**Background**
A moulding cell lifts a plastic moulding off its nest with a small robot. It needs an end-of-arm gripping fixture that takes the moulding by its top face and rim and carries it out. Every customer's moulding differs, so each fixture is set up to a sample. We sell about 60 a year at a middle price.

**Goals**
- Carry 0.5 kg at up to twice gravity.
- First moulding: rim 370 × 270 mm over its widest line, about 75 mm below a flat, airtight top face. Reset by hand for rims down to 320 × 250 mm.
- Meet rim faces that lean up to 30° either way, differently on each side.
- Pass the rim with 5 mm clear on each side before gripping.
- Pull up to 30 N on the top face to break the moulding loose.
- Press on the rim with at least 80 N at each contact.
- A 20 N push on a rim contact moves it 1 mm at most.
- Keep the moulding for a minute if air or power fails, and report a missed moulding.

**Constraints**
- Robot flange to ISO 9409-1-40-4-M6: four M6 threads on a 40 mm circle, a 25 H7 recess at least 4 mm deep, and a 6 mm locating pin on the circle midway between two threads. The wrist above it is up to 120 mm across.
- Fixture within 600 × 480 × 300 mm. Fixture and moulding together weigh 5 kg at most.
- Compressed air at 6 bar, 8 bar at most. 24 V DC, 6 W.
- Dry indoor factory air. Setting and service with ordinary hand keys.
- The maker has a small workshop with saws, lathes, mills, a press and sheet-metal tools. It buys standard automation parts, and outside firms do printing, casting, moulding, welding, heat treatment and coating.

The designer's answer:

**What the moulding and robot ask**

1. **Loads.** The moulding weighs 0.5 × 9.81 × 2 = 10 N at twice gravity. The grip loads the fixture far more. Each contact must give 80 N at 6 bar, yet the structure must survive 8 bar, so I size the joints for the largest push of the chosen actuator.

**How to hold it**

2. **Cups to peel, jaws to carry.** Suction alone is lighter, but it is lost with the air. Two 30 mm bellows cups, rated 24 N each, give 48 N to break the moulding loose. Four jaws then carry it by the rim. The jaws shut before the robot pulls, because both cups stand on one line ahead of the moulding's centre.

3. **Two opposed pairs.** A single jaw facing a cup would shove the moulding across the cups. Left faces right and front faces rear, so the pushes largely cancel.

4. **Straight air cylinders.** Electric jaws would add four drives and their weight. Swinging fingers need pivots and room beside the rim. I buy 16 mm bore, 15 mm stroke, single-acting block cylinders with a non-rotating hexagon rod.
   - Push at 6 bar: 201 mm² × 0.6 MPa = 121 N, less up to 20 N of spring and 7 N of friction, leaves 94 N.
   - A 12 mm bore gives 113 × 0.6 = 68 N before losses, which is too little.
   - Most push: 201 × 0.8 = 161 N, less a weak spring of 6 N, is 155 N. This sizes everything below.

**A frame that can be reset**

5. **Slotted profile, not a plate.** A 300 × 230 × 10 mm aluminium plate weighs 1.9 kg and needs new holes for each moulding. Two 230 mm spines and two 300 mm beams of 25 mm profile weigh about 0.7 kg, and brackets slide along their slots. The beams hang under the spines on four milled connectors. A screw tip enters a hole in the spine's slot floor and fixes each connector's place.

6. **Robot face.** A 100 × 100 × 10 mm plate lies on the spines, held by six M5 screws into tapped bars. A pressed-in steel ring forms the 25 h7 spigot, and a 6 H7 hole takes the pin. The M6 flange screws go in from below, through the 55 × 50 mm opening between beams and spines.

7. **Reach.** Each arm bracket lies under a beam in twin slots, on two M5 screws. The side brackets are 146 mm long and travel 36 mm out and 40 mm in. The front and rear ones travel 9 mm out and share 44 mm inward.
   - With an arm at its lowest, the jaw's axis is 97 + 45 = 142 mm below the beam, so the jaw tips the bracket with 155 × 0.142 = 22 N m.
   - On the front and rear brackets the screws lie 11 mm from the beam's bearing edge, so each takes 22 / 0.011 / 2 = 1.0 kN. Looking 30° down, the rear jaw tips its bracket with 155 × (0.085 + 0.084 + 0.045) = 33 N m, or 1.5 kN a screw, which must be checked against the profile's rated slot load.
   - The side and front brackets have a 12 mm web against twist. The rear arm stands 170 mm from its beam, so that bracket is a deep bar, cross-drilled to save mass, and is slotted only where its screws travel.

8. **Height and turn.** A 14 mm hollow arm slides and turns in a slit bore, closed by two M3 screws. At the bracket's underside the moment is 155 × 126 = 19.5 N m on 221 mm³, or 88 MPa, against 240 MPa at yield for 6061-T6. Fatigue at the clamp's edge, with an amplitude of 44 MPa, has still to be worked out.

**Elbows that stay where they are put**

9. **Friction, not teeth.** Teeth would set the angle in steps. Two M6 screws pull two cheeks together over spacers and the arm's eye.
   - Needed: 155 × 45 = 7.0 N m.
   - At 10 N m each screw pulls about 10 / (0.2 × 0.006) = 8.3 kN. Two faces at 5.5 mm mean radius and friction 0.15 hold 2 × 8.3 × 5.5 × 0.15 = 14 N m.
   - The threaded sleeve is 30 mm long in 31 mm of room, so the clamp acts on the faces and not on the sleeve.

10. **Cylinder and jaw.** A milled lug on two pins and two M3 screws joins each cylinder to its cheeks and holds the jaw switch. The jaw is a 56 × 20 × 6 mm plate, grooved over the rod's flats and faced with a glued 2 mm rubber pad. A hole in the pad leaves the jaw's screw in reach.

**Air and signals**

11. **Valves on the fixture.** Valves at the robot's base would need more hoses and leave the jaws' air line open to damage. Here one 8 mm hose feeds two valves. One serves the vacuum ejector, the other the jaws.
    - Both hold at rest and use current only to let go, so the two 1.5 W coils draw nothing while the moulding is carried.
    - A non-return valve under the jaws' valve traps their air if the supply fails.
    - The valves and their fittings stand above the robot face, but no nearer than 75 mm to its axis.
    - Tubes are 6 mm and tied to arms and profiles, with slack at the elbows. Leads run to an eight-port distributor with one plug to the robot.

12. **Cups.** Bought sprung holders give 15 mm of travel. Their brackets slide under the front beam.

**Making 60 a year**

- Saw the profiles from stock. Drill and tap the spines in a jig.
- Mill plates, connectors, brackets, cheeks, lugs and jaws from 6061-T6. Pockets have 3.5 mm corners for an ordinary cutter. Casting or moulding tools would not pay at this volume.
- Turn arms, spacers, sleeves and ring. Quench and temper the 42CrMo4 sleeves.
- Cut the jaw pads from 2 mm nitrile rubber sheet with a knife die in the press.
- Anodise the aluminium and blacken the turned steel.
- Buy cylinders, holders, cups, valves, ejector, fittings, switches and fasteners.

**Assembly and setting**

1. Load bars and slot nuts into the profiles. Fit connectors and distributor, then close the spines with the end plates.
2. Join the beams by the two unit plates, which set their pitch. Hang them under the spines and add the robot plate with its ring.
3. Fit ejector, manifold, valves, ties and unions.
4. Fit the brackets and cup units.
5. Build each cylinder with lug, switch, throttle, jaw and glued pad, then its elbow, dry. Push the arm up from below and pinch it.
6. Set all contacts on a sample, lock them, then plug in leads, cut and tie tubes, and test for leaks.

To reset an elbow, slacken one pivot screw. A worn cup pulls off its nipple.

**Check against the brief**

The model has neither the lips for jaws looking 30° down, nor the longer arms for jaws looking 30° up, nor the exchange brackets for the front and rear arms; all hold up its release.

- **Payload and hold: to be tested as set, missed with four jaws looking 30° down.** The jaws as set look 6 to 25° downward. On a rim leaning the same way they push it down with 94 × 0.857 = 81 N, so the rim needs friction of (81 + 10) / 364 = 0.25. Anodised aluminium may not give that, so each jaw has a rubber pad, only 2 mm thick to keep the clearance, and must be tested with it. Four jaws looking 30° down need (188 + 10) / 326 = 0.61, so there a lip must also reach under the rim. Its shape, and the room that the nest must leave for it, have to be worked out from the sample. On an upright rim the elbows are set level, and this load goes.
- **Rim sizes: met.** The first rim is met after about 9 mm of stroke. Inward travel reaches about 290 × 226 mm. As set, the jaws grip 67 to 74 mm below the cups' lips, and the arms slide at least 12 mm down and 19 mm up.
- **Leaning faces: missed at the limits.** The elbows turn 129° each way, but this also shifts the jaws. Looking 30° up, a pad's edge stands 55 mm inside its arm. With the side brackets 36 mm out, 2 × (245 − 55) = 380 mm is left open, which passes the 370 mm rim with 5 mm on each side; 120 mm brackets would leave only 2 × (219 − 55) = 328 mm. Lengthwise, with both brackets 9 mm out, 358 − 2 × 55 = 248 mm is left for 270 mm. Looking 30° down, the front and rear jaws close only to about 260 mm, not 250 mm. So the front and rear arms need longer and shorter exchange brackets, whose lengths and stiffness must be worked out. Looking 30° up with its arm at its lowest, a jaw grips only 97 + 39 − 21 = 115 mm below the beam. The rim lies 64 + 75 = 139 mm below it, or about 127 mm with the bellows folded. Such jaws need arms up to 24 mm longer, to be checked for stiffness before release.
- **Clearance: met.** At the pads' nearest edges, 5.4 mm across and 6.9 mm lengthwise, with the rim centred and the elbows as set. Level elbows need the front and rear brackets 2 mm further out and the side brackets 13 mm, all within their slots.
- **Peeling: to be tested.** The cups are rated for 48 N together, but they pull only once their stems are drawn out to the stops. Until then the shut jaws take the pull. So the robot first rises until the stems reach their stops, and only then shuts the jaws. Being stiffer than the bellows, the jaws still take much of the pull: with all 30 N on them the rim needs friction of (81 + 30) / 364 = 0.30, which the test must cover. As set, the lips reach the front edge of the first rim, so slide the cups back by up to 7 mm. If the top face is narrower than the rim, also set the front and rear arms up to 9 mm forward.
- **Contact push: met**, 94 N. The spring must be checked against the supplier's sheet, as must the cylinder's mounting holes and allowed rod moment.
- **Stiffness: to be tested.** I estimate up to 0.7 mm sideways with an arm lowest and furthest out on brackets of 120 and 200 mm. The side brackets are 26 mm longer, and the three strips beside their slots have about 2600 mm⁴ against twist. That adds 20 × 142² × 26 / (26 000 × 2600) = 0.16 mm. A pad of 930 mm², with a shear modulus of about 1 MPa, adds 20 × 2 / (930 × 1) = 0.04 mm, so up to 0.9 mm in all. A narrow rim shears the pad more, so test with the pads on the sample. Along the rods, opposed cylinders on one air line resist a push by little more than friction, so test that the other pair holds it.
- **Air or power loss: to be tested** for a minute's leakage. Vacuum goes with the air; the jaws remain.
- **Missed moulding: met** by the vacuum switch. The four jaw switches must tell a gripping stroke of about 9 mm, with the pads, from an empty one of 15 mm, which is to be tested. Side jaws looking 30° up with their brackets furthest out grip later, after (245 − 185 − 22.5) / 0.866 − 32 = 11 mm, so test that too.
- **Flange and wrist: met.** The spigot enters 3.5 mm of the 4 mm recess, and the wrist's radius is 60 mm against the 75 mm kept free. A front or rear bracket set more than about 2 mm further in starts to cover the flange screws and must be slid back for mounting.
- **Size: met**, about 510 × 411 × 263 mm with jaws out; 582 × 429 × 280 mm with brackets out and arms at their lowest; 597 × 465 × 281 mm with the elbows also 30° down. Front and rear exchange brackets about 16 mm longer, for 2 × (179 + 16 − 55) = 280 mm between their jaws, would make the width 429 + 2 × 16 = 461 mm. Arms 24 mm longer, with the elbows 30° up, would make the height about 297 mm.
- **Mass: met by estimate, to be weighed.** A tally by groups gives 3.7 kg. With the moulding that is 4.2 kg.
- **Air pressure: to be tested.** The cylinders are rated for 8 bar and most push-in fittings for 10 bar. The ratings of the valves, manifold, throttles, ejector, male elbows and blanking plugs must be confirmed when ordering.
- **Electrical power: met by estimate.** The coils take 3 W, and five switch signals of 10 mA add 1.2 W. That leaves 6 − 4.2 = 1.8 W, or 75 mA, for the switches' own draw, which must be confirmed when ordering. Two 2.5 W coils would pass the limit with the signals alone, at 5 + 1.2 = 6.2 W.
- **Dry indoor air: met** by aluminium and by stainless, zinced or blackened screws.
- **Hand keys: met**, with hexagon keys of 1.5 to 5 mm and spanners of 8 to 14 mm.
- **Price: not costed.** Parts and hours must be added up for 60 a year, and the seller asked what a middle price is.

One compromise remains. The left and right arms use different bracket slots on one beam, so their axes lie 10 mm apart. The 56 mm jaws still overlap by 46 mm.

design.py (build123d, millimetres) builds the pieces and their assembly, and ends with product, the parts list, where each made piece names the folder of its shop programs. Its other words: bodies: what moves as one, the first standing still; joins: how the copies of a body hold; joints: a tree, each at 0 in the pose drawn; stops: copies that meet at the end of a range; springs: their two ends; cables: drawn only; order: each copy with the way it comes from, and how far; show: about six seconds of the product at work; stands: false if it is held, hung or bolted down; mounted: what a wall, door or bench holds; part_of: the larger machine; carries: the load of its use; yearly: how many are made in a year; spec: the ratings, loads, sizes and flows of such a product; drives: what moves each axis; tools: tool points with their payload; tolerances: datums, sizes and fits that matter, by piece. Part 1 of 3:

FILE: design.py
"""Pneumatic end-of-arm gripping fixture: two suction cups and two opposed pairs of hugging cylinders on a slotted frame."""

import math

from build123d import *


UP = (Align.CENTER, Align.CENTER, Align.MIN)
DOWN = (Align.CENTER, Align.CENTER, Align.MAX)
EDGE, SMALL_EDGE = 0.5, 0.3  # chamfers on milled and turned edges
POCKET_R = 3.5  # corners of the lightening pockets

# Threads and screws
PITCH = {3: 0.5, 4: 0.7, 5: 0.8, 6: 1}
CLEARANCE = {3: 3.4, 4: 4.5, 5: 5.5, 6: 6.6}
COUNTERBORE = {3: 6, 4: 7.5, 5: 9, 6: 11}
SUNK = {3: 3.2, 4: 4.4, 5: 5.2, 6: 6.5}  # depth at which a cap head lies flush
CAP_HEAD = {3: 5.5, 4: 7, 5: 8.5, 6: 10}
KEY = {3: 2.5, 4: 3, 5: 4, 6: 5}
FLAT_HEAD = {5: 11.2}  # ISO 10642
G18, G18_PITCH, G18_LENGTH = 9.73, 0.907, 6  # ISO 228 G1/8 ports
G38_PITCH = 1.337
TUBE, SUPPLY_TUBE, TUBE_INSERT = 6, 8, 15
LEAD, SWITCH_LEAD = 3, 2

# Slotted profile 25 x 25, slot 6, for M5 slot nuts
PROFILE, PROFILE_R = 25, 1.5
SLOT, LIP, SLOT_DEPTH = 6.2, 1.8, 7.9
CHAMBER, CHAMBER_SIDE = 13, 4.6  # width behind the lips, and depth from the face at which its upright sides end
VOID, VOID_AT = 3.2, 9.5  # corner voids
CORE_HOLE, END_THREAD = 4.2, 16

# Frame
SPINE_TOP, SPINE_LENGTH, SPINE_PITCH = 195, 230, 75
BEAM_LENGTH, BEAM_PITCH = 300, 80
BEAM_TOP = SPINE_TOP - PROFILE
BEAM_UNDER = BEAM_TOP - PROFILE
BEAM_Y = BEAM_PITCH / 2
END_T = 8
END_POCKET, END_POCKET_DEPTH = (48, 19), 6
PLATE, PLATE_T, PLATE_CORNER, PLATE_R = 100, 10, 12, 4
# Robot face to ISO 9409-1-40-4-M6. The flange's 6 m6 pin, and four M6x20 with washers from below, go in as the tool is mounted
FLANGE_PCD, FLANGE_SCREW, FLANGE_BORE = 40, 6, 20
FLANGE_PIN, FLANGE_PIN_AT = 6, (0, FLANGE_PCD / 2)
SPIGOT_D, SPIGOT_H = 25, 3.5  # h7, for the flange's 25 H7 recess
RING_LENGTH, RING_PRESS, RING_BORE, RING_MOUTH = 9, 0.04, 17, 19
SPARE_HOLE, SPARE_PITCH = 8, 80
PLATE_POCKET, PLATE_POCKET_DEPTH = (14, 24), 7
PLATE_POCKETS = [(i * x, j * y) for x, y in ((15.5, 34), (SPINE_PITCH / 2, SPINE_PITCH / 4)) for i in (-1, 1) for j in (-1, 1)]
PLATE_SCREWS = [(x * SPINE_PITCH / 2, y * SPINE_PITCH / 2) for x in (-1, 1) for y in (-1, 0, 1)]
BAR_LENGTH, BAR_W, BAR_T, BAR_BEVEL = 116, 10, 5, 1.2
CONNECTOR_W, CONNECTOR_LENGTH, CONNECTOR_H, CONNECTOR_R, CONNECTOR_ROUND = 13, 24, 19, 1, 6
CONNECTOR_PITCH = 11  # along the spine, from the screw into the beam to the screw into the spine
CONNECTOR_GRIP = (CONNECTOR_H - SUNK[5], 5.5)  # metal under those two heads
TONGUE_T, TONGUE_LENGTH, TONGUE_H, TONGUE_Z = 1.5, 9, 5.6, (PROFILE - SLOT) / 2  # rests on the lower lip of the spine's slot
LOCATOR_D, LOCATOR_DEPTH = 5.2, 11.5  # holes in the floor of the spine's slot, which take the tips of the connectors' screws
LOCATORS = [side * BEAM_Y - CONNECTOR_PITCH for side in (-1, 1)]
NUT_LENGTH, NUT_END, NUT_W, NUT_T, NUT_BEVEL, NUT_RIB, NUT_RIB_H, NUT_BALL = 13, 4.5, 10, 4.5, 1.5, 5.9, 1.2, 3.5
WASHER_D, WASHER_T = 10, 1

# Arm brackets: the origin is the arm's axis, +x points at the workpiece
ARM_D, ARM_PLAY = 14, 0.04
BRACKET_W, BRACKET_OFFSET, BRACKET_R = 32, 5, 2
BRACKET_T, BRACKET_RIB = 5, 3  # web of the channel under the long bracket and the cup brackets, and ribs of the channel under each bracket
HEAD_FRONT, HEAD_BACK, HEAD_T = 12, 14, 16
SIDE_BRACKET, SHORT_BRACKET, LONG_BRACKET = 146, 120, 200  # left and right, front, rear
TWIN_PITCH, SLOT_MARGIN = 12, 9
# Against twist, a side or short bracket has a thick web, and the long one is a closed bar from its head to where its screws travel
BRACKET_WEB = {SIDE_BRACKET: 12, SHORT_BRACKET: 12, LONG_BRACKET: BRACKET_T}
SLOT_START = {SIDE_BRACKET: 27, SHORT_BRACKET: 27, LONG_BRACKET: 125}
CHANNEL_START = {SIDE_BRACKET: HEAD_BACK, SHORT_BRACKET: HEAD_BACK, LONG_BRACKET: SLOT_START[LONG_BRACKET] - SLOT_MARGIN + BRACKET_RIB}
CROSS_HOLE, CROSS_FIRST, CROSS_PITCH, CROSS_COUNT = 13, 20, 15, 7  # lighten that bar and leave its top and bottom whole
CROSS_HOLES = [(CROSS_FIRST + k * CROSS_PITCH, BRACKET_OFFSET + BRACKET_W / 2, -HEAD_T / 2) for k in range(CROSS_COUNT)]
TWIN_SLOTS = [BRACKET_OFFSET + side * TWIN_PITCH / 2 for side in (-1, 1)]
SLIT, PINCH_Y, PINCH_PITCH, PINCH_THREAD = 2, 14, 8, 8
PINCH_Z = [-HEAD_T / 2 + side * PINCH_PITCH / 2 for side in (-1, 1)]

# Arms and elbows: the origin is the elbow's axis
ARM_TOP, ARM_END = 97, 8
ARM_BORE, ARM_BORE_DEPTH = 9, 80
EYE_W, EYE_TOP = 8, 9
PIVOT_D, PIVOT_PLAY, PIVOT_LENGTH, PIVOT_THREAD, PIVOT_SEAT = 8, 0.1, 30, 10.5, 3
PIVOT_SCREW = 6
SPACER_D, SPACER_BORE = 14, 8.2
CHEEK_W, CHEEK_T, CHEEK_TOP, CHEEK_FOOT, CHEEK_R, CHEEK_FOOT_R = 20, 12, 12, 36, 6, 1.5
CHEEK_POCKET, CHEEK_POCKET_AT, CHEEK_POCKET_DEPTH = (15, 16), -16, 9
LUG_SCREW_PITCH, LUG_SCREW_SUNK, LUG_THREAD = 10, 6, 7.2
TIE_UP, TIE_W, TIE_T, TIE_HEAD, TIE_TUBE = 42, 2.5, 1, 4.7, 10.2

# Bought block cylinder: the origin is where the rod leaves its front face, the jaw goes out along +x
BODY_LENGTH, BODY_W, BODY_H, BODY_R = 52, 25, 20, 2
BODY_AHEAD, BODY_DROP = 22, 45  # from the elbow to that origin
SPACER_LENGTH = (BODY_W - EYE_W) / 2
BORE, STROKE, MAGNET_AT = 16, 15, 34  # the piston's magnet lies so far behind the front face with the rod in
PORT_AT, PORT_DRILL, PORT_THREAD = 46.5, 4.2, 6
VENT_D, VENT_AT = 1.5, 12
ROD_HEX, ROD_PLAY, ROD_FACE, ROD_THREAD, ROD_INSIDE = 8, 0.1, 8.6, 9.5, 40
MOUNT_PITCH, MOUNT_THREAD = 18, 5.6  # two M3 in its top
MOUNT_PIN, MOUNT_PIN_LENGTH, MOUNT_PIN_SUNK, MOUNT_PIN_PITCH = 3, 6, 4, 13  # and two pin holes
MOUNT_SCREWS = [(0, side * MOUNT_PITCH / 2) for side in (-1, 1)]
MOUNT_PINS = [(side * MOUNT_PIN_PITCH / 2, side * MOUNT_PITCH / 2) for side in (-1, 1)]

# Lug, jaw, switch and throttle on each cylinder
LUG_H = 10
LUG_SCREW_Z = (BODY_H + LUG_H) / 2
LUG_SCREWS = [side * LUG_SCREW_PITCH / 2 for side in (-1, 1)]
LUG_NOTCH, LUG_PIN_HOLE, LUG_PIN_DEPTH = 3, 3.1, 2.2
JAW_LENGTH, JAW_T, JAW_R, JAW_GAP = 56, 6, 2, 2
JAW_GROOVE, JAW_GROOVE_DEPTH = ROD_HEX + 0.1, 1.5
PAD_T, PAD_HOLE = 2, 12  # the jaw's screw passes through the hole
ROD_TIP = JAW_GAP + JAW_GROOVE_DEPTH
SWITCH_D, SWITCH_GROOVE, SWITCH_LENGTH, SWITCH_SCREW = 4, 4.4, 17, 5
SWITCH_Z = (BODY_H + SWITCH_D) / 2  # it lies on the cylinder's wall
SWITCH_SPOT, GRIP_STROKE = 4.5, STROKE / 2  # the sensing spot behind the switch's tip; the stroke at which a jaw is set to meet the part
SWITCH_TIP = GRIP_STROKE - MAGNET_AT - SWITCH_SPOT  # the spot lies over the magnet of a gripping jaw
THROTTLE_HUB, THROTTLE_REACH, THROTTLE_KNOB, THROTTLE_D = 16, 23, 26, 11

# Cup units: the origin is the stem's axis on the bracket's top
CUP_X, CUP_Y = 110, -80
CUP_BRACKET_W, CUP_BRACKET_T, CUP_BRACKET_LENGTH, CUP_BRACKET_R = 18, 10, 76, 3
CUP_CHANNEL = (CUP_BRACKET_W / 2 + BRACKET_RIB, CUP_BRACKET_LENGTH - CUP_BRACKET_W / 2 - BRACKET_RIB)  # its two ends
CUP_SLIDE = (-18, 7)
CUP_SLOT = [-BEAM_Y - CUP_Y - travel for travel in CUP_SLIDE]
SLEEVE_THREAD, SLEEVE_PITCH, SLEEVE_LEAD, SLEEVE_HOLE, SLEEVE_TOP = 10, 1, 0.7, 10.2, 17
SLEEVE_HEX, SLEEVE_HEX_T, SLEEVE_NOSE_D, SLEEVE_NOSE, SLEEVE_PLAIN = 13, 2, 8.4, 5, 6
LOCK_NUT, LOCK_NUT_T = 14, 3
STEM_D, STEM_PLAY, STEM_BORE, STEM_END, STEM_STROKE = 6, 0.05, 2.5, 7, 15
STEM_COLLAR, STEM_COLLAR_T, STEM_RUNOUT, STEM_RECESS = 8.5, 1, 1.3, 5.2
STEM_TOP = SLEEVE_TOP + STEM_COLLAR_T
SPRING_SEAT = -CUP_BRACKET_T - SLEEVE_HEX_T
NIPPLE_TOP = SPRING_SEAT - SLEEVE_NOSE - STEM_STROKE
SPRING_D, SPRING_WIRE, SPRING_FREE, SPRING_RATE = 10.2, 0.6, 28, 0.3  # wire, free length and N/mm
NIPPLE_HEX, NIPPLE_HEX_T = 12, 4
NIPPLE_NECK_D, NIPPLE_NECK, BARB_D, BARB_TIP, BARB = 9, 4, 11, 8, 3
CUP_H, CUP_WALL = 28, 1.4
CUP_FOLDS = [(9.5, NIPPLE_NECK), (13, 8.5), (11, 13), (14, 17.5), (11.5, 22), (14, 25.5), (15, CUP_H)]  # radius, depth

# Valves and ejector, each on a plate across the beams
UNIT_W, UNIT_LENGTH, UNIT_T, UNIT_R, UNIT_WINDOW = 36, 104, 5, 3, (28, 22)
UNIT_TOP = BEAM_TOP + UNIT_T
VALVE_X, MANIFOLD_Y = 104, -9
MANIFOLD_W, MANIFOLD_LENGTH, MANIFOLD_H, GALLERY_PITCH, GALLERY = 56, 58, 25, 18, 8.5
MANIFOLD_RELIEF, MANIFOLD_FOOT = 4.5, 40
MANIFOLD_SCREWS = [(-9, -24), (9, 24)]
STATION_PITCH, GASKET_T, GASKET_FREE = 19, 0.5, 0.6  # squeezed, and as sold
STATIONS = [side * STATION_PITCH / 2 for side in (-1, 1)]
VALVE_LENGTH, VALVE_W, VALVE_H, OUTLET_PITCH = 40, 18, 27, 18
VALVE_FEEDS, VALVE_FEED = (-16, 0, 16), 4
VALVE_SCREWS = [(-16.5, -5.5), (16.5, 5.5)]
VALVE_HOLES = [(-6.5, 4.5), (6.5, 4.5)]  # for mounting on its side
VALVE_PLUGS = [(1, 22), (15.5, 23)]  # closed ends of the pilot's air ways
VALVE_COVER, VALVE_PILOT, COIL, COIL_PLUG_H = 7, 18, 25, 27
SEAM, COIL_RIBS, COIL_RIB_PITCH, PLUG_BASE, PLUG_LID = 0.6, 5, 4, 4, 3
CHECK_D, CHECK_LENGTH, CHECK_BORE = 6, 7, 3
PLUG_START = VALVE_LENGTH / 2 + VALVE_PILOT + 1
GLAND_D, GLAND_LENGTH, GLAND_Z = 11, 6, 45
VALVE_BASE = UNIT_TOP + MANIFOLD_H + GASKET_T
EJECTOR_X, EJECTOR_FRONT, EJECTOR_BACK, EJECTOR_W, EJECTOR_H = -128, -66, 26, 42, 30
VENTURI_X, VENTURI_Z = -4, 15
INLET_W, INLET_LENGTH, INLET_H, VACUUM_LEAD_Z = 24, 22, 20, 5
EJECTOR_SCREWS, EJECTOR_THREAD = [(0, -20), (0, 20)], 10.5
MUFFLER_D, MUFFLER_LENGTH, MUFFLER_END, MUFFLER_THREAD = 25, 63, 3, 16.66  # G3/8
WINDOW, WINDOW_PITCH = (8, 23), 27
ELEMENT_D, ELEMENT_BORE = 22.5, 17

# Push-in fittings
FITTING_D, FITTING_HEX, FITTING_HEX_T, FITTING_BORE, COLLAR_D, COLLAR_T = 13, 13, 4, 4, 10, 2
ELBOW_AXIS, ELBOW_REACH, ELBOW_RISER, ELBOW_SWIVEL_D, ELBOW_SWIVEL = 7, 21, 13.5, 15.5, 6
STEM_ELBOW_NUT = 9
STRAIGHT_LENGTH, SUPPLY_LENGTH = 12, 20
Y_AT, Y_SLOPE, Y_LENGTH, Y_PITCH = (-71, 0, BEAM_TOP + 8), 42, 36, 13
SOCKET_D = FITTING_D - 0.6
UNION_X, UNION_TILT, UNION_LENGTH, UNION_PITCH, UNION_REACH = 63, 15, 66, 14.5, 20  # the jaws' union, behind the front beam
BLANK_LENGTH, BLANK_KNOB = 15, 7

# Ties with a foot that snaps into a slot
FOOT_W, FOOT_T, FOOT_NECK, FOOT_BARB, FOOT_NOSE = 9, 2.5, 6, 7.2, 2.5
TIE_BUNDLE = 8.6  # loose enough not to pinch a tube with a lead beside it
UNION_TIE_PITCH = 51

# Distributor on the inner side of the left spine
BOX_Y, BOX_LENGTH, BOX_T, BOX_SCREW_PITCH, BOX_SUNK = 77.5, 74, 12, 64, 2
BOX_PORTS = [(7 * (k - 3.5), -6 * (-1) ** k) for k in range(8)]  # the first is spare
PLUG_D, PLUG_LENGTH, PLUG_THREAD = 9.5, 19, 5  # IEC 61076-2-104 M8
TRUNK_D, TRUNK_LENGTH = 12, 12  # IEC 61076-2-101 M12, A-coded

# The four arms as set: place of the axis, way to the workpiece, top above the bracket, tilt of the elbow
SIDE_X, MIDDLE_X, FRONT_Y, REAR_Y = 209, 8, -130, 210
SIDE_SCREWS = (120, 142)  # along the rear beam
ARMS = {
    "left": ((-SIDE_X, BEAM_Y - TWIN_SLOTS[0]), 0, 12, 13),
    "right": ((SIDE_X, BEAM_Y + TWIN_SLOTS[1]), 180, 17, 25),
    "front": ((MIDDLE_X, FRONT_Y), 90, 13, 6),
    "rear": ((MIDDLE_X, REAR_Y), 270, 15, 6),
}


def slot_centres(length):
    """First and last place of a screw in the slots of an arm bracket."""
    return SLOT_START[length], length - HEAD_FRONT - SLOT_MARGIN


def channel(length):
    """Size and middle of the channel under an arm bracket."""
    start, end = CHANNEL_START[length], length - HEAD_FRONT - BRACKET_RIB
    return (end - start, BRACKET_W - 2 * BRACKET_RIB), ((end + start) / 2, BRACKET_OFFSET)


def slot_outline():
    """The groove in the profile's +y face."""
    face = PROFILE / 2
    floor = CHAMBER / 2 - (SLOT_DEPTH - CHAMBER_SIDE)
    half = [(SLOT / 2, face), (SLOT / 2, face - LIP), (CHAMBER / 2, face - LIP), (CHAMBER / 2, face - CHAMBER_SIDE), (floor, face - SLOT_DEPTH)]
    return [(-x, y) for x, y in half] + half[::-1]


def profile_section():
    with BuildSketch() as section:
        RectangleRounded(PROFILE, PROFILE, PROFILE_R)
        with PolarLocations(0, 4):
            Polygon(*slot_outline(), align=None, mode=Mode.SUBTRACT)
        with GridLocations(2 * VOID_AT, 2 * VOID_AT, 2, 2):
            RectangleRounded(VOID, VOID, EDGE, mode=Mode.SUBTRACT)
        Circle(CORE_HOLE / 2, mode=Mode.SUBTRACT)
    return section.sketch


def outline_edges(part, end):
    """The outer edges of the lowest (0) or highest (-1) face."""
    return part.faces().sort_by(Axis.Z)[end].outer_wire().edges()


def half_section(*points):
    """A closed outline of (radius, z) points, ready to be revolved about z."""
    with BuildSketch(Plane.XZ) as section:
        with BuildLine():
            Polyline(*points, close=True)
        make_face()
    return section.sketch


def hexagon(across, plane=Plane.XY, rotation=0):
    with BuildSketch(plane) as section:
        RegularPolygon(across / 2, 6, major_radius=False, rotation=rotation)
    return section.sketch


# ---------------------------------------------------------------- frame


def make_robot_plate():
    with BuildPart() as plate:
        with BuildSketch() as outline:
            Rectangle(PLATE, PLATE)
            chamfer(outline.vertices(), PLATE_CORNER)
            fillet(outline.vertices(), PLATE_R)
        extrude(amount=PLATE_T)
        chamfer(outline_edges(plate, 0) + outline_edges(plate, -1), EDGE)
        with Locations((0, 0, PLATE_T)):
            CounterSinkHole(FLANGE_BORE / 2, FLANGE_BORE / 2 + EDGE, counter_sink_angle=90)  # 20 H7, for the centring ring
            with Locations(FLANGE_PIN_AT):
                CounterSinkHole(FLANGE_PIN / 2, FLANGE_PIN / 2 + EDGE, counter_sink_angle=90)  # 6 H7, clocks the tool
            with PolarLocations(FLANGE_PCD / 2, 4, start_angle=45):
                Hole(CLEARANCE[FLANGE_SCREW] / 2)
            with GridLocations(0, SPARE_PITCH, 1, 2):
                CounterSinkHole(SPARE_HOLE / 2, SPARE_HOLE / 2 + EDGE, counter_sink_angle=90)  # plain, clear of the flange
            with Locations(*PLATE_SCREWS):
                CounterBoreHole(CLEARANCE[5] / 2, COUNTERBORE[5] / 2, SUNK[5])
        with BuildSketch():
            with Locations(*PLATE_POCKETS):
                RectangleRounded(*PLATE_POCKET, POCKET_R)
        extrude(amount=PLATE_POCKET_DEPTH, mode=Mode.SUBTRACT)
    return plate.part


def make_centring_ring():
    """The spigot of ISO 9409-1-40-4-M6, pressed into the robot plate down to its shoulder at z = 0."""
    with BuildPart() as ring:
        Cylinder(SPIGOT_D / 2, SPIGOT_H, align=UP)
        Cylinder((FLANGE_BORE + RING_PRESS) / 2, RING_LENGTH, align=DOWN)
        chamfer(outline_edges(ring, 0) + outline_edges(ring, -1), EDGE)
        with Locations((0, 0, SPIGOT_H)):
            CounterSinkHole(RING_BORE / 2, RING_MOUTH / 2, counter_sink_angle=90)
    return ring.part


def make_nut_bar():
    with BuildPart() as bar:
        Box(BAR_LENGTH, BAR_W, BAR_T, align=DOWN)
        chamfer(bar.edges().filter_by(Axis.X).group_by(Axis.Z)[0], BAR_BEVEL)  # clears the slot's sloping walls
        with GridLocations(SPINE_PITCH / 2, 0, 3, 1):
            Hole(5 / 2)  # M5
    return bar.part


def make_spine():
    with BuildPart() as spine:
        extrude(profile_section(), amount=SPINE_LENGTH / 2, both=True)
        with Locations(Pos(0, 0, SPINE_LENGTH / 2), Rot(180, 0, 0) * Pos(0, 0, SPINE_LENGTH / 2)):
            Hole(5 / 2, END_THREAD)  # M5
        with Locations(*[Pos(-PROFILE / 2, 0, z) * Rot(0, -90, 0) for z in LOCATORS]):
            Hole(LOCATOR_D / 2, LOCATOR_DEPTH)
    return spine.part


def make_beam():
    with BuildPart() as beam:
        extrude(profile_section(), amount=BEAM_LENGTH / 2, both=True)
    return beam.part


def make_end_plate():
    with BuildPart() as plate:
        with BuildSketch():
            RectangleRounded(SPINE_PITCH + PROFILE, PROFILE, PROFILE_R)
        extrude(amount=END_T)
        chamfer(outline_edges(plate, -1), EDGE)
        with Locations((0, 0, END_T)):
            with GridLocations(SPINE_PITCH, 0, 2, 1):
                CounterBoreHole(CLEARANCE[5] / 2, COUNTERBORE[5] / 2, SUNK[5])
        with BuildSketch():
            RectangleRounded(*END_POCKET, POCKET_R)
        extrude(amount=END_POCKET_DEPTH, mode=Mode.SUBTRACT)
    return plate.part


def make_cross_connector():
    """Stands on the beam at z = 0 and against the spine at x = 0, with a screw into each; the beam hangs on its tongue."""
    with BuildPart() as connector:
        with BuildSketch() as outline:
            with Locations(((TONGUE_T - CONNECTOR_W) / 2, -CONNECTOR_PITCH / 2)):
                Rectangle(CONNECTOR_W + TONGUE_T, CONNECTOR_LENGTH)
            fillet(outline.vertices().group_by(Axis.X)[-1], CONNECTOR_R)
            fillet(outline.vertices().group_by(Axis.X)[0], CONNECTOR_ROUND)
        extrude(amount=CONNECTOR_H)
        chamfer(outline_edges(connector, -1), EDGE)
        split(bisect_by=Plane.YZ, keep=Keep.BOTTOM)
        with Locations((0, 0, TONGUE_Z)):
            Box(TONGUE_T, TONGUE_LENGTH, TONGUE_H, align=(Align.MIN, Align.CENTER, Align.MIN))
        with Locations((-CONNECTOR_W / 2, 0, CONNECTOR_H)):
            CounterBoreHole(CLEARANCE[5] / 2, COUNTERBORE[5] / 2, CONNECTOR_H - CONNECTOR_GRIP[0])
        with Locations(Pos(-CONNECTOR_W, -CONNECTOR_PITCH, PROFILE / 2) * Rot(0, -90, 0)):
            CounterBoreHole(CLEARANCE[5] / 2, COUNTERBORE[5] / 2, CONNECTOR_W - CONNECTOR_GRIP[1])
    return connector.part


def make_unit_plate():
    """Carries either the valve manifold or the ejector."""
    with BuildPart() as plate:
        with BuildSketch():
            RectangleRounded(UNIT_W, UNIT_LENGTH, UNIT_R)
            RectangleRounded(*UNIT_WINDOW, POCKET_R, mode=Mode.SUBTRACT)
        extrude(amount=UNIT_T)
        chamfer(outline_edges(plate, -1), EDGE)
        with Locations((0, 0, UNIT_T)):
            with GridLocations(0, BEAM_PITCH, 1, 2):
                CounterSinkHole(CLEARANCE[5] / 2, FLAT_HEAD[5] / 2, counter_sink_angle=90)
            with Locations(*EJECTOR_SCREWS):
                Hole(CLEARANCE[4] / 2)
            with Locations(*[(x, y + MANIFOLD_Y) for x, y in MANIFOLD_SCREWS]):
                Hole(4 / 2)  # M4
    return plate.part


# ---------------------------------------------------------------- arms


def arm_bracket(length, cross_holes=()):
    first, last = slot_centres(length)
    with BuildPart() as bracket:
        with BuildSketch():
            with Locations((length / 2 - HEAD_FRONT, BRACKET_OFFSET)):
                RectangleRounded(length, BRACKET_W, BRACKET_R)
        extrude(amount=-HEAD_T)
        chamfer(outline_edges(bracket, -1), EDGE)
        size, middle = channel(length)
        with BuildSketch(Plane.XY.offset(-BRACKET_WEB[length])):
            with Locations(middle):
                RectangleRounded(*size, POCKET_R)
        extrude(amount=-HEAD_T, mode=Mode.SUBTRACT)
        with BuildSketch():
            with Locations(*[((first + last) / 2, y) for y in TWIN_SLOTS]):
                SlotCenterToCenter(last - first, CLEARANCE[5])
            Rectangle(SLIT, BRACKET_W, align=(Align.CENTER, Align.MIN))
        extrude(amount=-HEAD_T, mode=Mode.SUBTRACT)
        with Locations(Pos(), Pos(0, 0, -HEAD_T) * Rot(180, 0, 0)):
            CounterSinkHole(ARM_D / 2, ARM_D / 2 + EDGE, counter_sink_angle=90)  # 14 H7
        with Locations(*[Pos(-HEAD_FRONT, PINCH_Y, z) * Rot(0, -90, 0) for z in PINCH_Z]):
            CounterBoreHole(CLEARANCE[3] / 2, COUNTERBORE[3] / 2, SUNK[3], HEAD_FRONT)
            Hole(3 / 2, HEAD_FRONT + SLIT / 2 + PINCH_THREAD)  # M3 beyond the slit
        if cross_holes:
            with Locations(*[Pos(*at) * Rot(-90, 0, 0) for at in cross_holes]):
                Hole(CROSS_HOLE / 2)
    return bracket.part


def make_side_bracket():
    return arm_bracket(SIDE_BRACKET)


def make_short_bracket():
    return arm_bracket(SHORT_BRACKET)


def make_long_bracket():
    return arm_bracket(LONG_BRACKET, CROSS_HOLES)


def make_arm():
    with BuildPart() as arm:
        with Locations((0, 0, -ARM_END)):
            Cylinder((ARM_D - ARM_PLAY) / 2, ARM_TOP + ARM_END, align=UP)
        chamfer(outline_edges(arm, 0) + outline_edges(arm, -1), EDGE)
        with Locations((0, 0, ARM_TOP)):
            Hole(ARM_BORE / 2, ARM_BORE_DEPTH)
        with Locations(*[(0, side * (EYE_W + ARM_D) / 2, EYE_TOP) for side in (-1, 1)]):
            Box(ARM_D, ARM_D, EYE_TOP + ARM_END, align=DOWN, mode=Mode.SUBTRACT)
        with Locations(*[Rot(side * 90, 0, 0) * Pos(0, 0, EYE_W / 2) for side in (-1, 1)]):
            CounterSinkHole(PIVOT_D / 2, PIVOT_D / 2 + SMALL_EDGE, counter_sink_angle=90)  # 8 H7
    return arm.part


def make_pivot_sleeve():
    """Shorter than its seats allow, so that the pivot screws squeeze the elbow; its wall has the section of the screws' cores,
    and is quenched and tempered to their strength."""
    with BuildPart() as sleeve:
        Cylinder((PIVOT_D - PIVOT_PLAY) / 2, PIVOT_LENGTH)
        chamfer(outline_edges(sleeve, 0) + outline_edges(sleeve, -1), SMALL_EDGE)
        Hole((PIVOT_SCREW - PITCH[PIVOT_SCREW]) / 2)
        with Locations(Pos(0, 0, PIVOT_LENGTH / 2), Rot(180, 0, 0) * Pos(0, 0, PIVOT_LENGTH / 2)):
            Hole(PIVOT_SCREW / 2, PIVOT_THREAD)  # M6
    return sleeve.part


def make_pivot_spacer():
    """Its plain, dry faces are squeezed between the arm's eye and the cheek, and hold the elbow at any angle."""
    with BuildPart() as spacer:
        Cylinder(SPACER_D / 2, SPACER_LENGTH, align=UP)
        Hole(SPACER_BORE / 2)
        chamfer(spacer.edges().filter_by(GeomType.CIRCLE), SMALL_EDGE)
    return spacer.part


def make_cheek():
    with BuildPart() as cheek:
        with BuildSketch() as outline:
            with Locations((0, (CHEEK_TOP - CHEEK_FOOT) / 2)):
                Rectangle(CHEEK_W, CHEEK_TOP + CHEEK_FOOT)
            fillet(outline.vertices().group_by(Axis.Y)[-1], CHEEK_R)
            fillet(outline.vertices().group_by(Axis.Y)[0], CHEEK_FOOT_R)
        extrude(amount=CHEEK_T)
        chamfer(outline_edges(cheek, -1), EDGE)
        with Locations((0, 0, CHEEK_T)):
            CounterBoreHole(CLEARANCE[PIVOT_SCREW] / 2, COUNTERBORE[PIVOT_SCREW] / 2, SUNK[PIVOT_SCREW])
        with Locations((0, LUG_SCREW_Z - BODY_DROP, CHEEK_T)):
            with GridLocations(LUG_SCREW_PITCH, 0, 2, 1):
                CounterBoreHole(CLEARANCE[4] / 2, COUNTERBORE[4] / 2, LUG_SCREW_SUNK)
        with Locations(Rot(180, 0, 0)):
            CounterSinkHole(PIVOT_D / 2, PIVOT_D / 2 + SMALL_EDGE, PIVOT_SEAT, counter_sink_angle=90)  # seat of the pivot sleeve
        with BuildSketch():
            with Locations((0, CHEEK_POCKET_AT)):
                RectangleRounded(*CHEEK_POCKET, POCKET_R)
        extrude(amount=CHEEK_POCKET_DEPTH, mode=Mode.SUBTRACT)
    return cheek.part


# ---------------------------------------------------------------- cylinders


def on_both_sides(x, z):
    """Places on the two side faces of a cylinder or its lug, looking out."""
    return [Pos(x, side * BODY_W / 2, z) * Rot(-side * 90, 0, 0) for side in (-1, 1)]


def make_cylinder_body():
    # The fixed part of the bought cylinder; its bore, piston, seal, magnet and return spring aren't drawn
    with BuildPart() as body:
        Box(BODY_LENGTH, BODY_W, BODY_H, align=(Align.MAX, Align.CENTER, Align.CENTER))
        fillet(body.edges().filter_by(Axis.X), BODY_R)
        chamfer(body.faces().sort_by(Axis.X)[0].edges(), EDGE)
        extrude(hexagon(ROD_HEX + ROD_PLAY, Plane.YZ, rotation=30), amount=-ROD_INSIDE, mode=Mode.SUBTRACT)
        with Locations(*on_both_sides(-PORT_AT, 0)):
            Hole(PORT_DRILL / 2)
            Hole(5 / 2, PORT_THREAD)  # M5 air port
        with Locations(Pos(-VENT_AT, 0, -BODY_H / 2) * Rot(180, 0, 0)):
            Hole(VENT_D / 2, BODY_H / 2)
        with Locations((-BODY_AHEAD, 0, BODY_H / 2)):
            with Locations(*MOUNT_SCREWS):
                Hole(3 / 2, MOUNT_THREAD)  # M3
            with Locations(*MOUNT_PINS):
                Hole(MOUNT_PIN / 2, MOUNT_PIN_SUNK)
    return body.part


def make_piston_rod():
    """The moving part of the bought cylinder: a hexagon, so that the jaw can't turn. Drawn in, with the front face at z = 0."""
    face = ROD_FACE / 2
    with BuildPart() as rod:
        extrude(hexagon(ROD_HEX, Plane.XY.offset(-ROD_INSIDE)), amount=ROD_INSIDE + ROD_TIP)
        revolve(half_section((face, ROD_TIP), (face + 1, ROD_TIP), (face + 1, ROD_TIP - 1)), axis=Axis.Z, mode=Mode.SUBTRACT)  # lead-in
        with Locations((0, 0, ROD_TIP)):
            Hole(5 / 2, ROD_THREAD)  # M5
    return rod.part


def make_cylinder_lug():
    """Stands on the cylinder's pins at z = 0, takes the cheeks' screws, and holds the switch on the cylinder's wall."""
    with BuildPart() as lug:
        Box(CHEEK_W, BODY_W, LUG_H, align=UP)
        Box(CHEEK_W, SWITCH_GROOVE, SWITCH_GROOVE, align=UP, mode=Mode.SUBTRACT)
        with BuildSketch(Plane.XY.offset(LUG_H)):
            with GridLocations(0, BODY_W, 1, 2):
                SlotCenterToCenter(BODY_W - MOUNT_PITCH, COUNTERBORE[3], rotation=90)
        extrude(amount=-LUG_NOTCH, mode=Mode.SUBTRACT)  # the heads of the cylinder's screws lie flush
        with Locations((0, 0, LUG_H)):
            Hole(3 / 2)  # M3, for the switch's set screw
            with Locations(*MOUNT_SCREWS):
                Hole(CLEARANCE[3] / 2)
        with Locations(*[Pos(x, y) * Rot(180, 0, 0) for x, y in MOUNT_PINS]):
            CounterSinkHole(LUG_PIN_HOLE / 2, LUG_PIN_HOLE / 2 + SMALL_EDGE, LUG_PIN_DEPTH, counter_sink_angle=90)
        with Locations(*[place for x in LUG_SCREWS for place in on_both_sides(x, LUG_H / 2)]):
            Hole(4 / 2, LUG_THREAD)  # M4
    return lug.part


def make_jaw_plate():
    with BuildPart() as jaw:
        with BuildSketch():
            RectangleRounded(BODY_H, JAW_LENGTH, JAW_R)
        extrude(amount=JAW_T)
        chamfer(outline_edges(jaw, -1), EDGE)
        Box(BODY_H, JAW_GROOVE, JAW_GROOVE_DEPTH, align=UP, mode=Mode.SUBTRACT)  # takes the flats of the rod
        with Locations((0, 0, JAW_T)):
            CounterSinkHole(CLEARANCE[5] / 2, FLAT_HEAD[5] / 2, counter_sink_angle=90)
    return jaw.part


def make_jaw_pad():
    """Covers the flat of the jaw's face, inside its chamfer."""
    with BuildPart() as pad:
        with BuildSketch():
            RectangleRounded(BODY_H - 2 * EDGE, JAW_LENGTH - 2 * EDGE, JAW_R - EDGE)
            Circle(PAD_HOLE / 2, mode=Mode.SUBTRACT)
        extrude(amount=PAD_T)
    return pad.part


# ---------------------------------------------------------------- cup units


def make_cup_bracket():
    with BuildPart() as bracket:
        with BuildSketch():
            with Locations(((CUP_BRACKET_LENGTH - CUP_BRACKET_W) / 2, 0)):
                RectangleRounded(CUP_BRACKET_LENGTH, CUP_BRACKET_W, CUP_BRACKET_R)
        extrude(amount=-CUP_BRACKET_T)
        chamfer(outline_edges(bracket, -1), EDGE)
        with BuildSketch(Plane.XY.offset(-BRACKET_T)):
            with Locations((sum(CUP_CHANNEL) / 2, 0)):
                RectangleRounded(CUP_CHANNEL[1] - CUP_CHANNEL[0], CUP_BRACKET_W - 2 * BRACKET_RIB, POCKET_R)
        extrude(amount=-CUP_BRACKET_T, mode=Mode.SUBTRACT)
        with BuildSketch():
            with Locations((sum(CUP_SLOT) / 2, 0)):
                SlotCenterToCenter(CUP_SLOT[0] - CUP_SLOT[1], CLEARANCE[5])
        extrude(amount=-CUP_BRACKET_T, mode=Mode.SUBTRACT)
        with Locations(Pos(0, 0, -CUP_BRACKET_T) * Rot(180, 0, 0)):
            CounterSinkHole(SLEEVE_HOLE / 2, SLEEVE_HOLE / 2 + SMALL_EDGE, counter_sink_angle=90)
    return bracket.part


def make_stem_sleeve():
    """The fixed part of the bought cup holder: M10 x 1 above the hexagon; the nose below it stops the stem and centres the spring."""
    nose = SPRING_SEAT - SLEEVE_NOSE
    with BuildPart() as sleeve:
        revolve(half_section((0, SLEEVE_TOP), (SLEEVE_THREAD / 2 - SLEEVE_LEAD, SLEEVE_TOP), (SLEEVE_THREAD / 2, SLEEVE_TOP - SLEEVE_LEAD),
                             (SLEEVE_THREAD / 2, SPRING_SEAT),
                             (SLEEVE_NOSE_D / 2, SPRING_SEAT), (SLEEVE_NOSE_D / 2, nose + SMALL_EDGE), (SLEEVE_NOSE_D / 2 - SMALL_EDGE, nose),
                             (0, nose)), axis=Axis.Z)
        extrude(hexagon(SLEEVE_HEX, Plane.XY.offset(SPRING_SEAT)), amount=SLEEVE_HEX_T)
        Hole(STEM_D / 2)
    return sleeve.part


def make_cup_stem():
    """The moving part of the bought cup holder: a hollow plunger with an M5 end and a stop collar above, and the cup's nipple below."""
    shank, tip, collar = (STEM_D - STEM_PLAY) / 2, 5 / 2, STEM_COLLAR / 2
    top, neck = STEM_TOP + STEM_END, NIPPLE_TOP - NIPPLE_HEX_T - NIPPLE_NECK
    with BuildPart() as stem:
        revolve(half_section((0, top), (tip - EDGE, top), (tip, top - EDGE), (tip, STEM_TOP), (collar, STEM_TOP), (collar, SLEEVE_TOP),
                             (shank, SLEEVE_TOP), (shank, NIPPLE_TOP), (NIPPLE_NECK_D / 2, NIPPLE_TOP), (NIPPLE_NECK_D / 2, neck), (BARB_D / 2, neck),
                             (BARB_D / 2, neck - EDGE), (BARB_TIP / 2, neck - BARB), (0, neck - BARB)), axis=Axis.Z)
        extrude(hexagon(NIPPLE_HEX, Plane.XY.offset(NIPPLE_TOP)), amount=-NIPPLE_HEX_T)
        Hole(STEM_BORE / 2)
    return stem.part


def make_stem_spring():
    """The cup holder's own spring, which lies in the open."""
    with BuildPart() as spring:
        Cylinder(SPRING_D / 2, SPRING_SEAT - NIPPLE_TOP, align=UP)
        Hole(SPRING_D / 2 - SPRING_WIRE)
    return spring.part


def make_cup():
    outside = [(r, -depth) for r, depth in CUP_FOLDS]
    inside = [(r - CUP_WALL, z) for r, z in outside]
    neck = 0.9 * NIPPLE_NECK_D / 2  # stretched by a tenth onto the nipple
    with BuildPart() as cup:
        with BuildSketch(Plane.XZ):
            with BuildLine():
                Spline(*outside)
                Spline(*inside)
                Line(outside[-1], inside[-1])
                Polyline(outside[0], (outside[0][0], 0), (neck, 0), (neck, -NIPPLE_NECK), inside[0])
            make_face()
        revolve(axis=Axis.Z)
    return cup.part


# ---------------------------------------------------------------- bought: valves


def make_manifold():
    with BuildPart() as manifold:
        Box(MANIFOLD_W, MANIFOLD_LENGTH, MANIFOLD_H, align=UP)
        chamfer(manifold.edges().filter_by(Axis.Y), 1)
        with BuildSketch(Plane.XZ):
            with GridLocations(MANIFOLD_W, 0, 2, 1):
                Rectangle(MANIFOLD_W - MANIFOLD_FOOT, 2 * MANIFOLD_RELIEF)
            Rectangle(GALLERY, 2 * MANIFOLD_RELIEF)
        extrude(amount=MANIFOLD_LENGTH / 2, both=True, mode=Mode.SUBTRACT)  # reliefs of the extruded section
        for side in (-1, 1):
            with Locations(Pos(0, side * MANIFOLD_LENGTH / 2, MANIFOLD_H / 2) * Rot(-side * 90, 0, 0)):
                with GridLocations(GALLERY_PITCH, 0, 3, 1):
                    CounterBoreHole(GALLERY / 2, G18 / 2, G18_LENGTH + 2)  # exhaust, supply, exhaust
        with Locations((0, 0, MANIFOLD_H)):
            with Locations(*MANIFOLD_SCREWS):
                CounterBoreHole(CLEARANCE[4] / 2, COUNTERBORE[4] / 2, SUNK[4])
            with Locations(*[(x, y) for x in VALVE_FEEDS for y in STATIONS]):
                Hole(VALVE_FEED / 2, MANIFOLD_H / 2)
            with Locations((0, STATIONS[1])):
                Hole(CHECK_D / 2, CHECK_LENGTH)  # seat of the check valve
            with Locations(*[(x, y + station) for x, y in VALVE_SCREWS for station in STATIONS]):
                Hole(3 / 2, 7)  # M3
    return manifold.part


def make_check_valve():
    # Lets air up into the jaws' valve, and none back; its poppet isn't drawn
    with BuildPart() as cartridge:
        Cylinder(CHECK_D / 2, CHECK_LENGTH, align=DOWN)
        chamfer(outline_edges(cartridge, 0), SMALL_EDGE)
        CounterBoreHole(CHECK_BORE / 2, VALVE_FEED / 2, CHECK_LENGTH - 2)
    return cartridge.part


def make_valve_gasket():
    with BuildPart() as gasket:
        with BuildSketch():
            Rectangle(VALVE_LENGTH, VALVE_W)
            with Locations(*[(x, 0) for x in VALVE_FEEDS]):
                Circle(VALVE_FEED / 2, mode=Mode.SUBTRACT)
            with Locations(*VALVE_SCREWS):
                Circle(CLEARANCE[3] / 2, mode=Mode.SUBTRACT)
        extrude(amount=GASKET_FREE)
    return gasket.part


def make_valve_body():
    with BuildPart() as body:
        Box(VALVE_LENGTH, VALVE_W, VALVE_H, align=UP)
        chamfer(body.edges().filter_by(Axis.X), EDGE)
        with Locations((0, 0, VALVE_H)):
            with GridLocations(OUTLET_PITCH, 0, 2, 1):
                Hole(G18 / 2, G18_LENGTH + 2)
            with Locations(*VALVE_SCREWS):
                CounterBoreHole(CLEARANCE[3] / 2, COUNTERBORE[3] / 2, SUNK[3])
        with Locations(*[(x, 0) for x in VALVE_FEEDS]):
            Cylinder(VALVE_FEED / 2, 8, align=UP, mode=Mode.SUBTRACT)
        with Locations(*[Pos(x, -VALVE_W / 2, z) * Rot(90, 0, 0) for x, z in VALVE_HOLES]):
            Hole(CLEARANCE[3] / 2)
        with Locations(*[Pos(x, -VALVE_W / 2, z) * Rot(90, 0, 0) for x, z in VALVE_PLUGS]):
            Hole(1.25, 1)
    return body.part


def make_valve_cover():
    with BuildPart() as cover:
        with Locations((-(VALVE_LENGTH + VALVE_COVER) / 2, 0, VALVE_H / 2)):
            Box(VALVE_COVER, VALVE_W, VALVE_H - 1)
        chamfer(cover.faces().sort_by(Axis.X)[0].edges(), 1)
        with Locations(*[Pos(-VALVE_LENGTH / 2 - VALVE_COVER, -4.5 * side, VALVE_H / 2 - 8.5 * side) * Rot(0, -90, 0) for side in (-1, 1)]):
            Hole(2.5, 1)
            Cylinder(2.1, 1, align=DOWN)  # screw heads
    return cover.part


def make_valve_coil():
    """Pilot block, coil and the nut that holds it."""
    start = VALVE_LENGTH / 2 + VALVE_PILOT
    with BuildPart() as coil:
        with Locations((start - VALVE_PILOT / 2, 0, VALVE_H / 2)):
            Box(VALVE_PILOT, VALVE_W, VALVE_H - 1)
        with Locations((start + COIL / 2, 0, VALVE_H / 2)):
            Box(COIL, VALVE_W - 1, COIL)
        chamfer(coil.edges().filter_by(Axis.X), 0.8)
        with BuildSketch(Plane.YZ.offset(start)):
            with Locations((0, VALVE_H / 2)):
                Rectangle(VALVE_W, VALVE_H)
                Rectangle(VALVE_W - 4, COIL - 3, mode=Mode.SUBTRACT)
        extrude(amount=2 * SEAM, mode=Mode.SUBTRACT)  # the seam between pilot block and coil
        with Locations((start + COIL / 2, 0, VALVE_H / 2)):
            with GridLocations(COIL_RIB_PITCH, 0, COIL_RIBS, 1):
                Box(2 * SEAM, VALVE_W, COIL - 4)  # ribs on both sides
        with Locations(Pos(start + COIL, 0, VALVE_H / 2) * Rot(0, 90, 0)):
            Cylinder(6, 5, align=UP)
    return coil.part


def make_valve_button():
    with BuildPart() as button:
        with Locations(((VALVE_LENGTH + VALVE_PILOT) / 2, 0, VALVE_H - 0.5)):
            Cylinder(3, 4, align=UP)
        chamfer(outline_edges(button, -1), EDGE)
    return button.part


def make_coil_plug():
    """The valve's own plug, with a diode across the coil."""
    start, foot = PLUG_START, (VALVE_H + COIL) / 2
    with BuildPart() as plug:
        with Locations((start + COIL / 2, 0, foot)):
            Box(COIL, VALVE_W - 1, COIL_PLUG_H, align=UP)
        fillet(plug.edges().filter_by(Axis.Z), 1.5)
        chamfer(outline_edges(plug, -1), 0.8)
        with BuildSketch(Plane.XY.offset(foot + PLUG_BASE), Plane.XY.offset(foot + COIL_PLUG_H - PLUG_LID)):
            with Locations((start + COIL / 2, 0)):
                Rectangle(COIL, VALVE_W)
                RectangleRounded(COIL - 2 * SEAM, VALVE_W - 1 - 2 * SEAM, 1, mode=Mode.SUBTRACT)
        extrude(amount=SEAM, mode=Mode.SUBTRACT)  # the seams of its base and its lid
        with Locations(Pos(start + COIL - 7, (1 - VALVE_W) / 2, foot + PLUG_BASE + 4) * Rot(90, 0, 0)):
            Cylinder(1.5, SEAM, align=UP)  # window of its lamp
        extrude(hexagon(GLAND_D, Plane((start, 0, GLAND_Z), z_dir=(-1, 0, 0))), amount=GLAND_LENGTH)
        with Locations(Pos(start - GLAND_LENGTH, 0, GLAND_Z) * Rot(0, -90, 0)):
            Hole(LEAD / 2 + 0.1, GLAND_LENGTH)
        with Locations((start + COIL / 2, 0, foot + COIL_PLUG_H)):
            Hole(3, 1.5)
            Cylinder(2.5, 1.5, align=DOWN)  # its fixing screw
    return plug.part


def make_silencer():
    with BuildPart() as silencer:
        extrude(hexagon(14), amount=4)
        Cylinder(G18 / 2, G18_LENGTH, align=DOWN)
        Cylinder(6, 7, align=UP)  # sintered bronze
        fillet(outline_edges(silencer, -1), 1.5)
        with Locations(Pos(0, 0, -G18_LENGTH) * Rot(180, 0, 0)):
            Hole(3, G18_LENGTH + 5)
    return silencer.part


def screw_plug(thread, length, head, height, key):
    with BuildPart() as plug:
        Cylinder(head / 2, height, align=UP)
        chamfer(outline_edges(plug, -1), EDGE)
        Cylinder(thread / 2, length, align=DOWN)
        extrude(hexagon(key, Plane.XY.offset(height)), amount=-height, mode=Mode.SUBTRACT)
    return plug.part


def make_gallery_plug():
    return screw_plug(G18, G18_LENGTH, 14, 3, 5)


def make_port_plug():
    return screw_plug(5, 4, 8, 3, 2.5)


# ---------------------------------------------------------------- bought: ejector


def make_ejector():
    """Air blows from the inlet block through nozzle and diffuser to the muffler, and draws on the side port."""
    length = EJECTOR_BACK - EJECTOR_FRONT
    with BuildPart() as ejector:
        with Locations((0, (EJECTOR_FRONT + EJECTOR_BACK) / 2)):
            Box(EJECTOR_W, length, EJECTOR_H, align=UP)
        fillet(ejector.edges().filter_by(Axis.Y).group_by(Axis.Z)[-1], 2)
        with Locations(Pos(VENTURI_X, EJECTOR_BACK, VENTURI_Z) * Rot(90, 0, 0)):
            Cylinder(FITTING_BORE / 2, 16, align=UP, mode=Mode.SUBTRACT)
            Cylinder(0.6, 24, align=UP, mode=Mode.SUBTRACT)  # nozzle
            with Locations((0, 0, 22)):
                Cylinder(7, 8, align=UP, mode=Mode.SUBTRACT)  # vacuum chamber
                Cone(1, 5, length - 22, align=UP, mode=Mode.SUBTRACT)  # diffuser
        with Locations(Pos(VENTURI_X, EJECTOR_FRONT, VENTURI_Z) * Rot(90, 0, 0)):
            Hole(MUFFLER_THREAD / 2, 10)
        with Locations(Pos(EJECTOR_W / 2, 0, VENTURI_Z) * Rot(0, 90, 0)):
            CounterBoreHole(FITTING_BORE / 2, G18 / 2, G18_LENGTH + 2, EJECTOR_W / 2)
        with Locations(*EJECTOR_SCREWS):
            Cylinder(4 / 2, EJECTOR_THREAD, align=UP, mode=Mode.SUBTRACT)  # M4
    return ejector.part


def make_ejector_inlet():
    """Supply port and vacuum switch."""
    middle = EJECTOR_BACK + INLET_LENGTH / 2
    with BuildPart() as inlet:
        with Locations((VENTURI_X, middle)):
            Box(INLET_W, INLET_LENGTH, INLET_H, align=UP)
        chamfer(inlet.edges().filter_by(Axis.Y), 1)
        with Locations((VENTURI_X, middle, INLET_H)):
            Hole(G18 / 2, G18_LENGTH + 3)
        with Locations(Pos(VENTURI_X, EJECTOR_BACK, VENTURI_Z) * Rot(90, 0, 0)):
            Hole(FITTING_BORE / 2, INLET_LENGTH / 2)
        with Locations(Pos(VENTURI_X, EJECTOR_BACK + INLET_LENGTH, VACUUM_LEAD_Z) * Rot(-90, 0, 0)):
            Hole(SWITCH_LEAD / 2 + 0.1, 4)
    return inlet.part


def make_muffler():
    """A cage with two rows of windows round the porous element."""
    with BuildPart() as muffler:
        Cylinder(MUFFLER_D / 2, MUFFLER_LENGTH, align=UP)
        fillet(outline_edges(muffler, -1), 2)
        Cylinder(MUFFLER_THREAD / 2, 8, align=DOWN)
        with Locations(Pos(0, 0, -8) * Rot(180, 0, 0)):
            Hole(5, 8 + MUFFLER_END)
        with Locations((0, 0, MUFFLER_END)):
            Cylinder(ELEMENT_D / 2, MUFFLER_LENGTH - 2 * MUFFLER_END, align=UP, mode=Mode.SUBTRACT)
        with Locations(*[(0, 0, (MUFFLER_LENGTH + side * WINDOW_PITCH) / 2) for side in (-1, 1)]):
            with PolarLocations(ELEMENT_D / 2, 6):
                Box(5, *WINDOW, mode=Mode.SUBTRACT)
        with BuildSketch(Plane.XY.offset(MUFFLER_LENGTH)):
            for radius in (9, 5):
                Circle(radius)
                Circle(radius - 1.5, mode=Mode.SUBTRACT)
        extrude(amount=-1, mode=Mode.SUBTRACT)  # rings in the end cap
    return muffler.part


def make_muffler_element():
    with BuildPart() as element:
        with Locations((0, 0, MUFFLER_END)):
            Cylinder(ELEMENT_D / 2, MUFFLER_LENGTH - 2 * MUFFLER_END, align=UP)
        Hole(ELEMENT_BORE / 2)
    return element.part


# ---------------------------------------------------------------- bought: fittings


def socket(reach, diameter=FITTING_D):
    """A push-in socket along +z, with its release collar."""
    with BuildPart() as barrel:
        Cylinder(diameter / 2, reach - COLLAR_T - 0.8, align=UP)
        chamfer(outline_edges(barrel, -1), EDGE)
        Cylinder(TUBE / 2 + 1, reach, align=UP)
        with Locations((0, 0, reach)):
            Cylinder(COLLAR_D / 2, COLLAR_T, align=DOWN)
    return barrel.part


def elbow_head():
    """The swivelling head of an elbow, standing on z = 0; the tube goes in from +x."""
    mouth = Pos(0, 0, ELBOW_AXIS) * Rot(0, 90, 0)
    with BuildPart() as head:
        Cylinder(FITTING_D / 2, ELBOW_AXIS + FITTING_D / 2 + 0.2, align=UP)
        fillet(outline_edges(head, -1), 4)
        with Locations(mouth):
            add(socket(ELBOW_REACH, SOCKET_D))
        Cylinder(FITTING_BORE / 2 + 1, ELBOW_AXIS + FITTING_BORE / 2 + 0.5, align=UP, mode=Mode.SUBTRACT)
        with Locations(mouth * Pos(0, 0, ELBOW_REACH)):
            CounterBoreHole(FITTING_BORE / 2, TUBE / 2, TUBE_INSERT, ELBOW_REACH)
    return head.part

def port_elbow(riser):
    with BuildPart() as elbow:
        extrude(hexagon(FITTING_HEX), amount=FITTING_HEX_T - EDGE)
        Cylinder(FITTING_D / 2 - 0.2, FITTING_HEX_T + riser, align=UP)
        if riser:
            with Locations((0, 0, FITTING_HEX_T)):
                Cylinder(ELBOW_SWIVEL_D / 2, ELBOW_SWIVEL, align=UP)  # the collar on which a long elbow swivels
            fillet(elbow.edges().filter_by(GeomType.CIRCLE).group_by(SortBy.RADIUS)[-1], 1)
        Cylinder(G18 / 2, G18_LENGTH, align=DOWN)
        Hole(FITTING_BORE / 2)
        with Locations((0, 0, FITTING_HEX_T + riser)):
            add(elbow_head())
    return elbow.part


def make_elbow():
    return port_elbow(0)


def make_tall_elbow():
    return port_elbow(ELBOW_RISER)


def make_stem_elbow_nut():
    with BuildPart() as nut:
        extrude(hexagon(10), amount=STEM_ELBOW_NUT)
        Cylinder(FITTING_BORE / 2 + 1, STEM_ELBOW_NUT + 4, align=UP)  # the head swivels on this
        with Locations(Rot(180, 0, 0)):
            CounterBoreHole(5 / 2, STEM_RECESS / 2, STEM_RUNOUT, STEM_END + 1)  # M5
        Hole(FITTING_BORE / 2)
    return nut.part


def make_stem_elbow_head():
    return elbow_head()


def straight_fitting(length, tube):
    with BuildPart() as fitting:
        extrude(hexagon(tube + 6), amount=length - COLLAR_T - 0.8)
        Cylinder(tube / 2 + 1, length, align=UP)
        Cylinder(G18 / 2, G18_LENGTH, align=DOWN)
        with Locations((0, 0, length)):
            Cylinder(tube / 2 + 2, COLLAR_T, align=DOWN)
            CounterBoreHole(tube / 2 - 1, tube / 2, TUBE_INSERT)
    return fitting.part


def make_vacuum_fitting():
    return straight_fitting(STRAIGHT_LENGTH, TUBE)


def make_supply_fitting():
    return straight_fitting(SUPPLY_LENGTH, SUPPLY_TUBE)


def make_blanking_plug():
    with BuildPart() as plug:
        Cylinder(TUBE / 2, TUBE_INSERT, align=DOWN)
        Cylinder(1.5, BLANK_LENGTH - BLANK_KNOB / 2, align=UP)
        with Locations((0, 0, BLANK_LENGTH - BLANK_KNOB / 2)):
            Sphere(BLANK_KNOB / 2)
    return plug.part


def make_y_union():
    """The inlet's mouth is the origin; the two outlets look along +z."""
    half = Y_LENGTH / 2
    with BuildPart() as union:
        with Locations(Pos(0, 0, half) * Rot(180, 0, 0), *[Pos(0, side * Y_PITCH / 2, half) for side in (-1, 1)]):
            add(socket(half, SOCKET_D))
        with BuildSketch(Plane.XY.offset(half)):
            SlotCenterToCenter(Y_PITCH, FITTING_D, rotation=90)
        extrude(amount=4, both=True)
        with Locations(Rot(180, 0, 0), *[Pos(0, side * Y_PITCH / 2, Y_LENGTH) for side in (-1, 1)]):
            CounterBoreHole(FITTING_BORE / 2, TUBE / 2, TUBE_INSERT, half)
        with Locations((0, 0, half)):
            Box(FITTING_BORE + 1, Y_PITCH + FITTING_BORE + 1, FITTING_BORE, mode=Mode.SUBTRACT)
    return union.part


def union_mouths():
    """The five-way union's two ends, on x, and its three branches, toward +y."""
    ends = [Rot(0, side * 90, 0) * Pos(0, 0, UNION_LENGTH / 2) for side in (-1, 1)]
    return ends + [Pos(k * UNION_PITCH, UNION_REACH, 0) * Rot(-90, 0, 0) for k in (-1, 0, 1)]


def make_five_way_union():
    ends, branches = union_mouths()[:2], union_mouths()[2:]
    with BuildPart() as union:
        Box(2 * UNION_PITCH + FITTING_D, FITTING_D, FITTING_D)
        with Locations(*[at * Pos(0, 0, -TUBE_INSERT) for at in ends + branches]):
            add(socket(TUBE_INSERT, SOCKET_D))
        Box(2 * UNION_PITCH + FITTING_BORE + 1, FITTING_BORE + 1, FITTING_BORE + 1, mode=Mode.SUBTRACT)
        with Locations(*ends, *branches):
            CounterBoreHole(FITTING_BORE / 2, TUBE / 2, TUBE_INSERT, UNION_REACH)
    return union.part


def make_throttle_stud():
    """The hollow screw of the throttle, with its needle's knob."""
    with BuildPart() as stud:
        extrude(hexagon(8), amount=THROTTLE_HUB - THROTTLE_D / 2)
        Cylinder(5 / 2, 4, align=DOWN)
        Cylinder(5 / 2, THROTTLE_KNOB, align=UP)
        with Locations((0, 0, THROTTLE_HUB + THROTTLE_D / 2)):
            Cylinder(4, THROTTLE_KNOB - THROTTLE_HUB - THROTTLE_D / 2, align=UP)
        chamfer(outline_edges(stud, -1), EDGE)
        with Locations(Pos(0, 0, -4) * Rot(180, 0, 0)):
            Hole(1.25, THROTTLE_HUB + 6)
        with Locations(Pos(0, 0, THROTTLE_HUB) * Rot(90, 0, 0)):
            Hole(1)
    return stud.part


def make_throttle_body():
    mouth = Pos(0, 0, THROTTLE_HUB) * Rot(90, 0, 0)
    with BuildPart() as body:
        with Locations((0, 0, THROTTLE_HUB)):
            Cylinder(THROTTLE_D / 2, THROTTLE_D)
        with Locations(mouth):
            add(socket(THROTTLE_REACH, THROTTLE_D - 0.6))
        Hole(5 / 2)
        with Locations(mouth * Pos(0, 0, THROTTLE_REACH)):
            CounterBoreHole(1.25, TUBE / 2, TUBE_INSERT, THROTTLE_REACH)
    return body.part
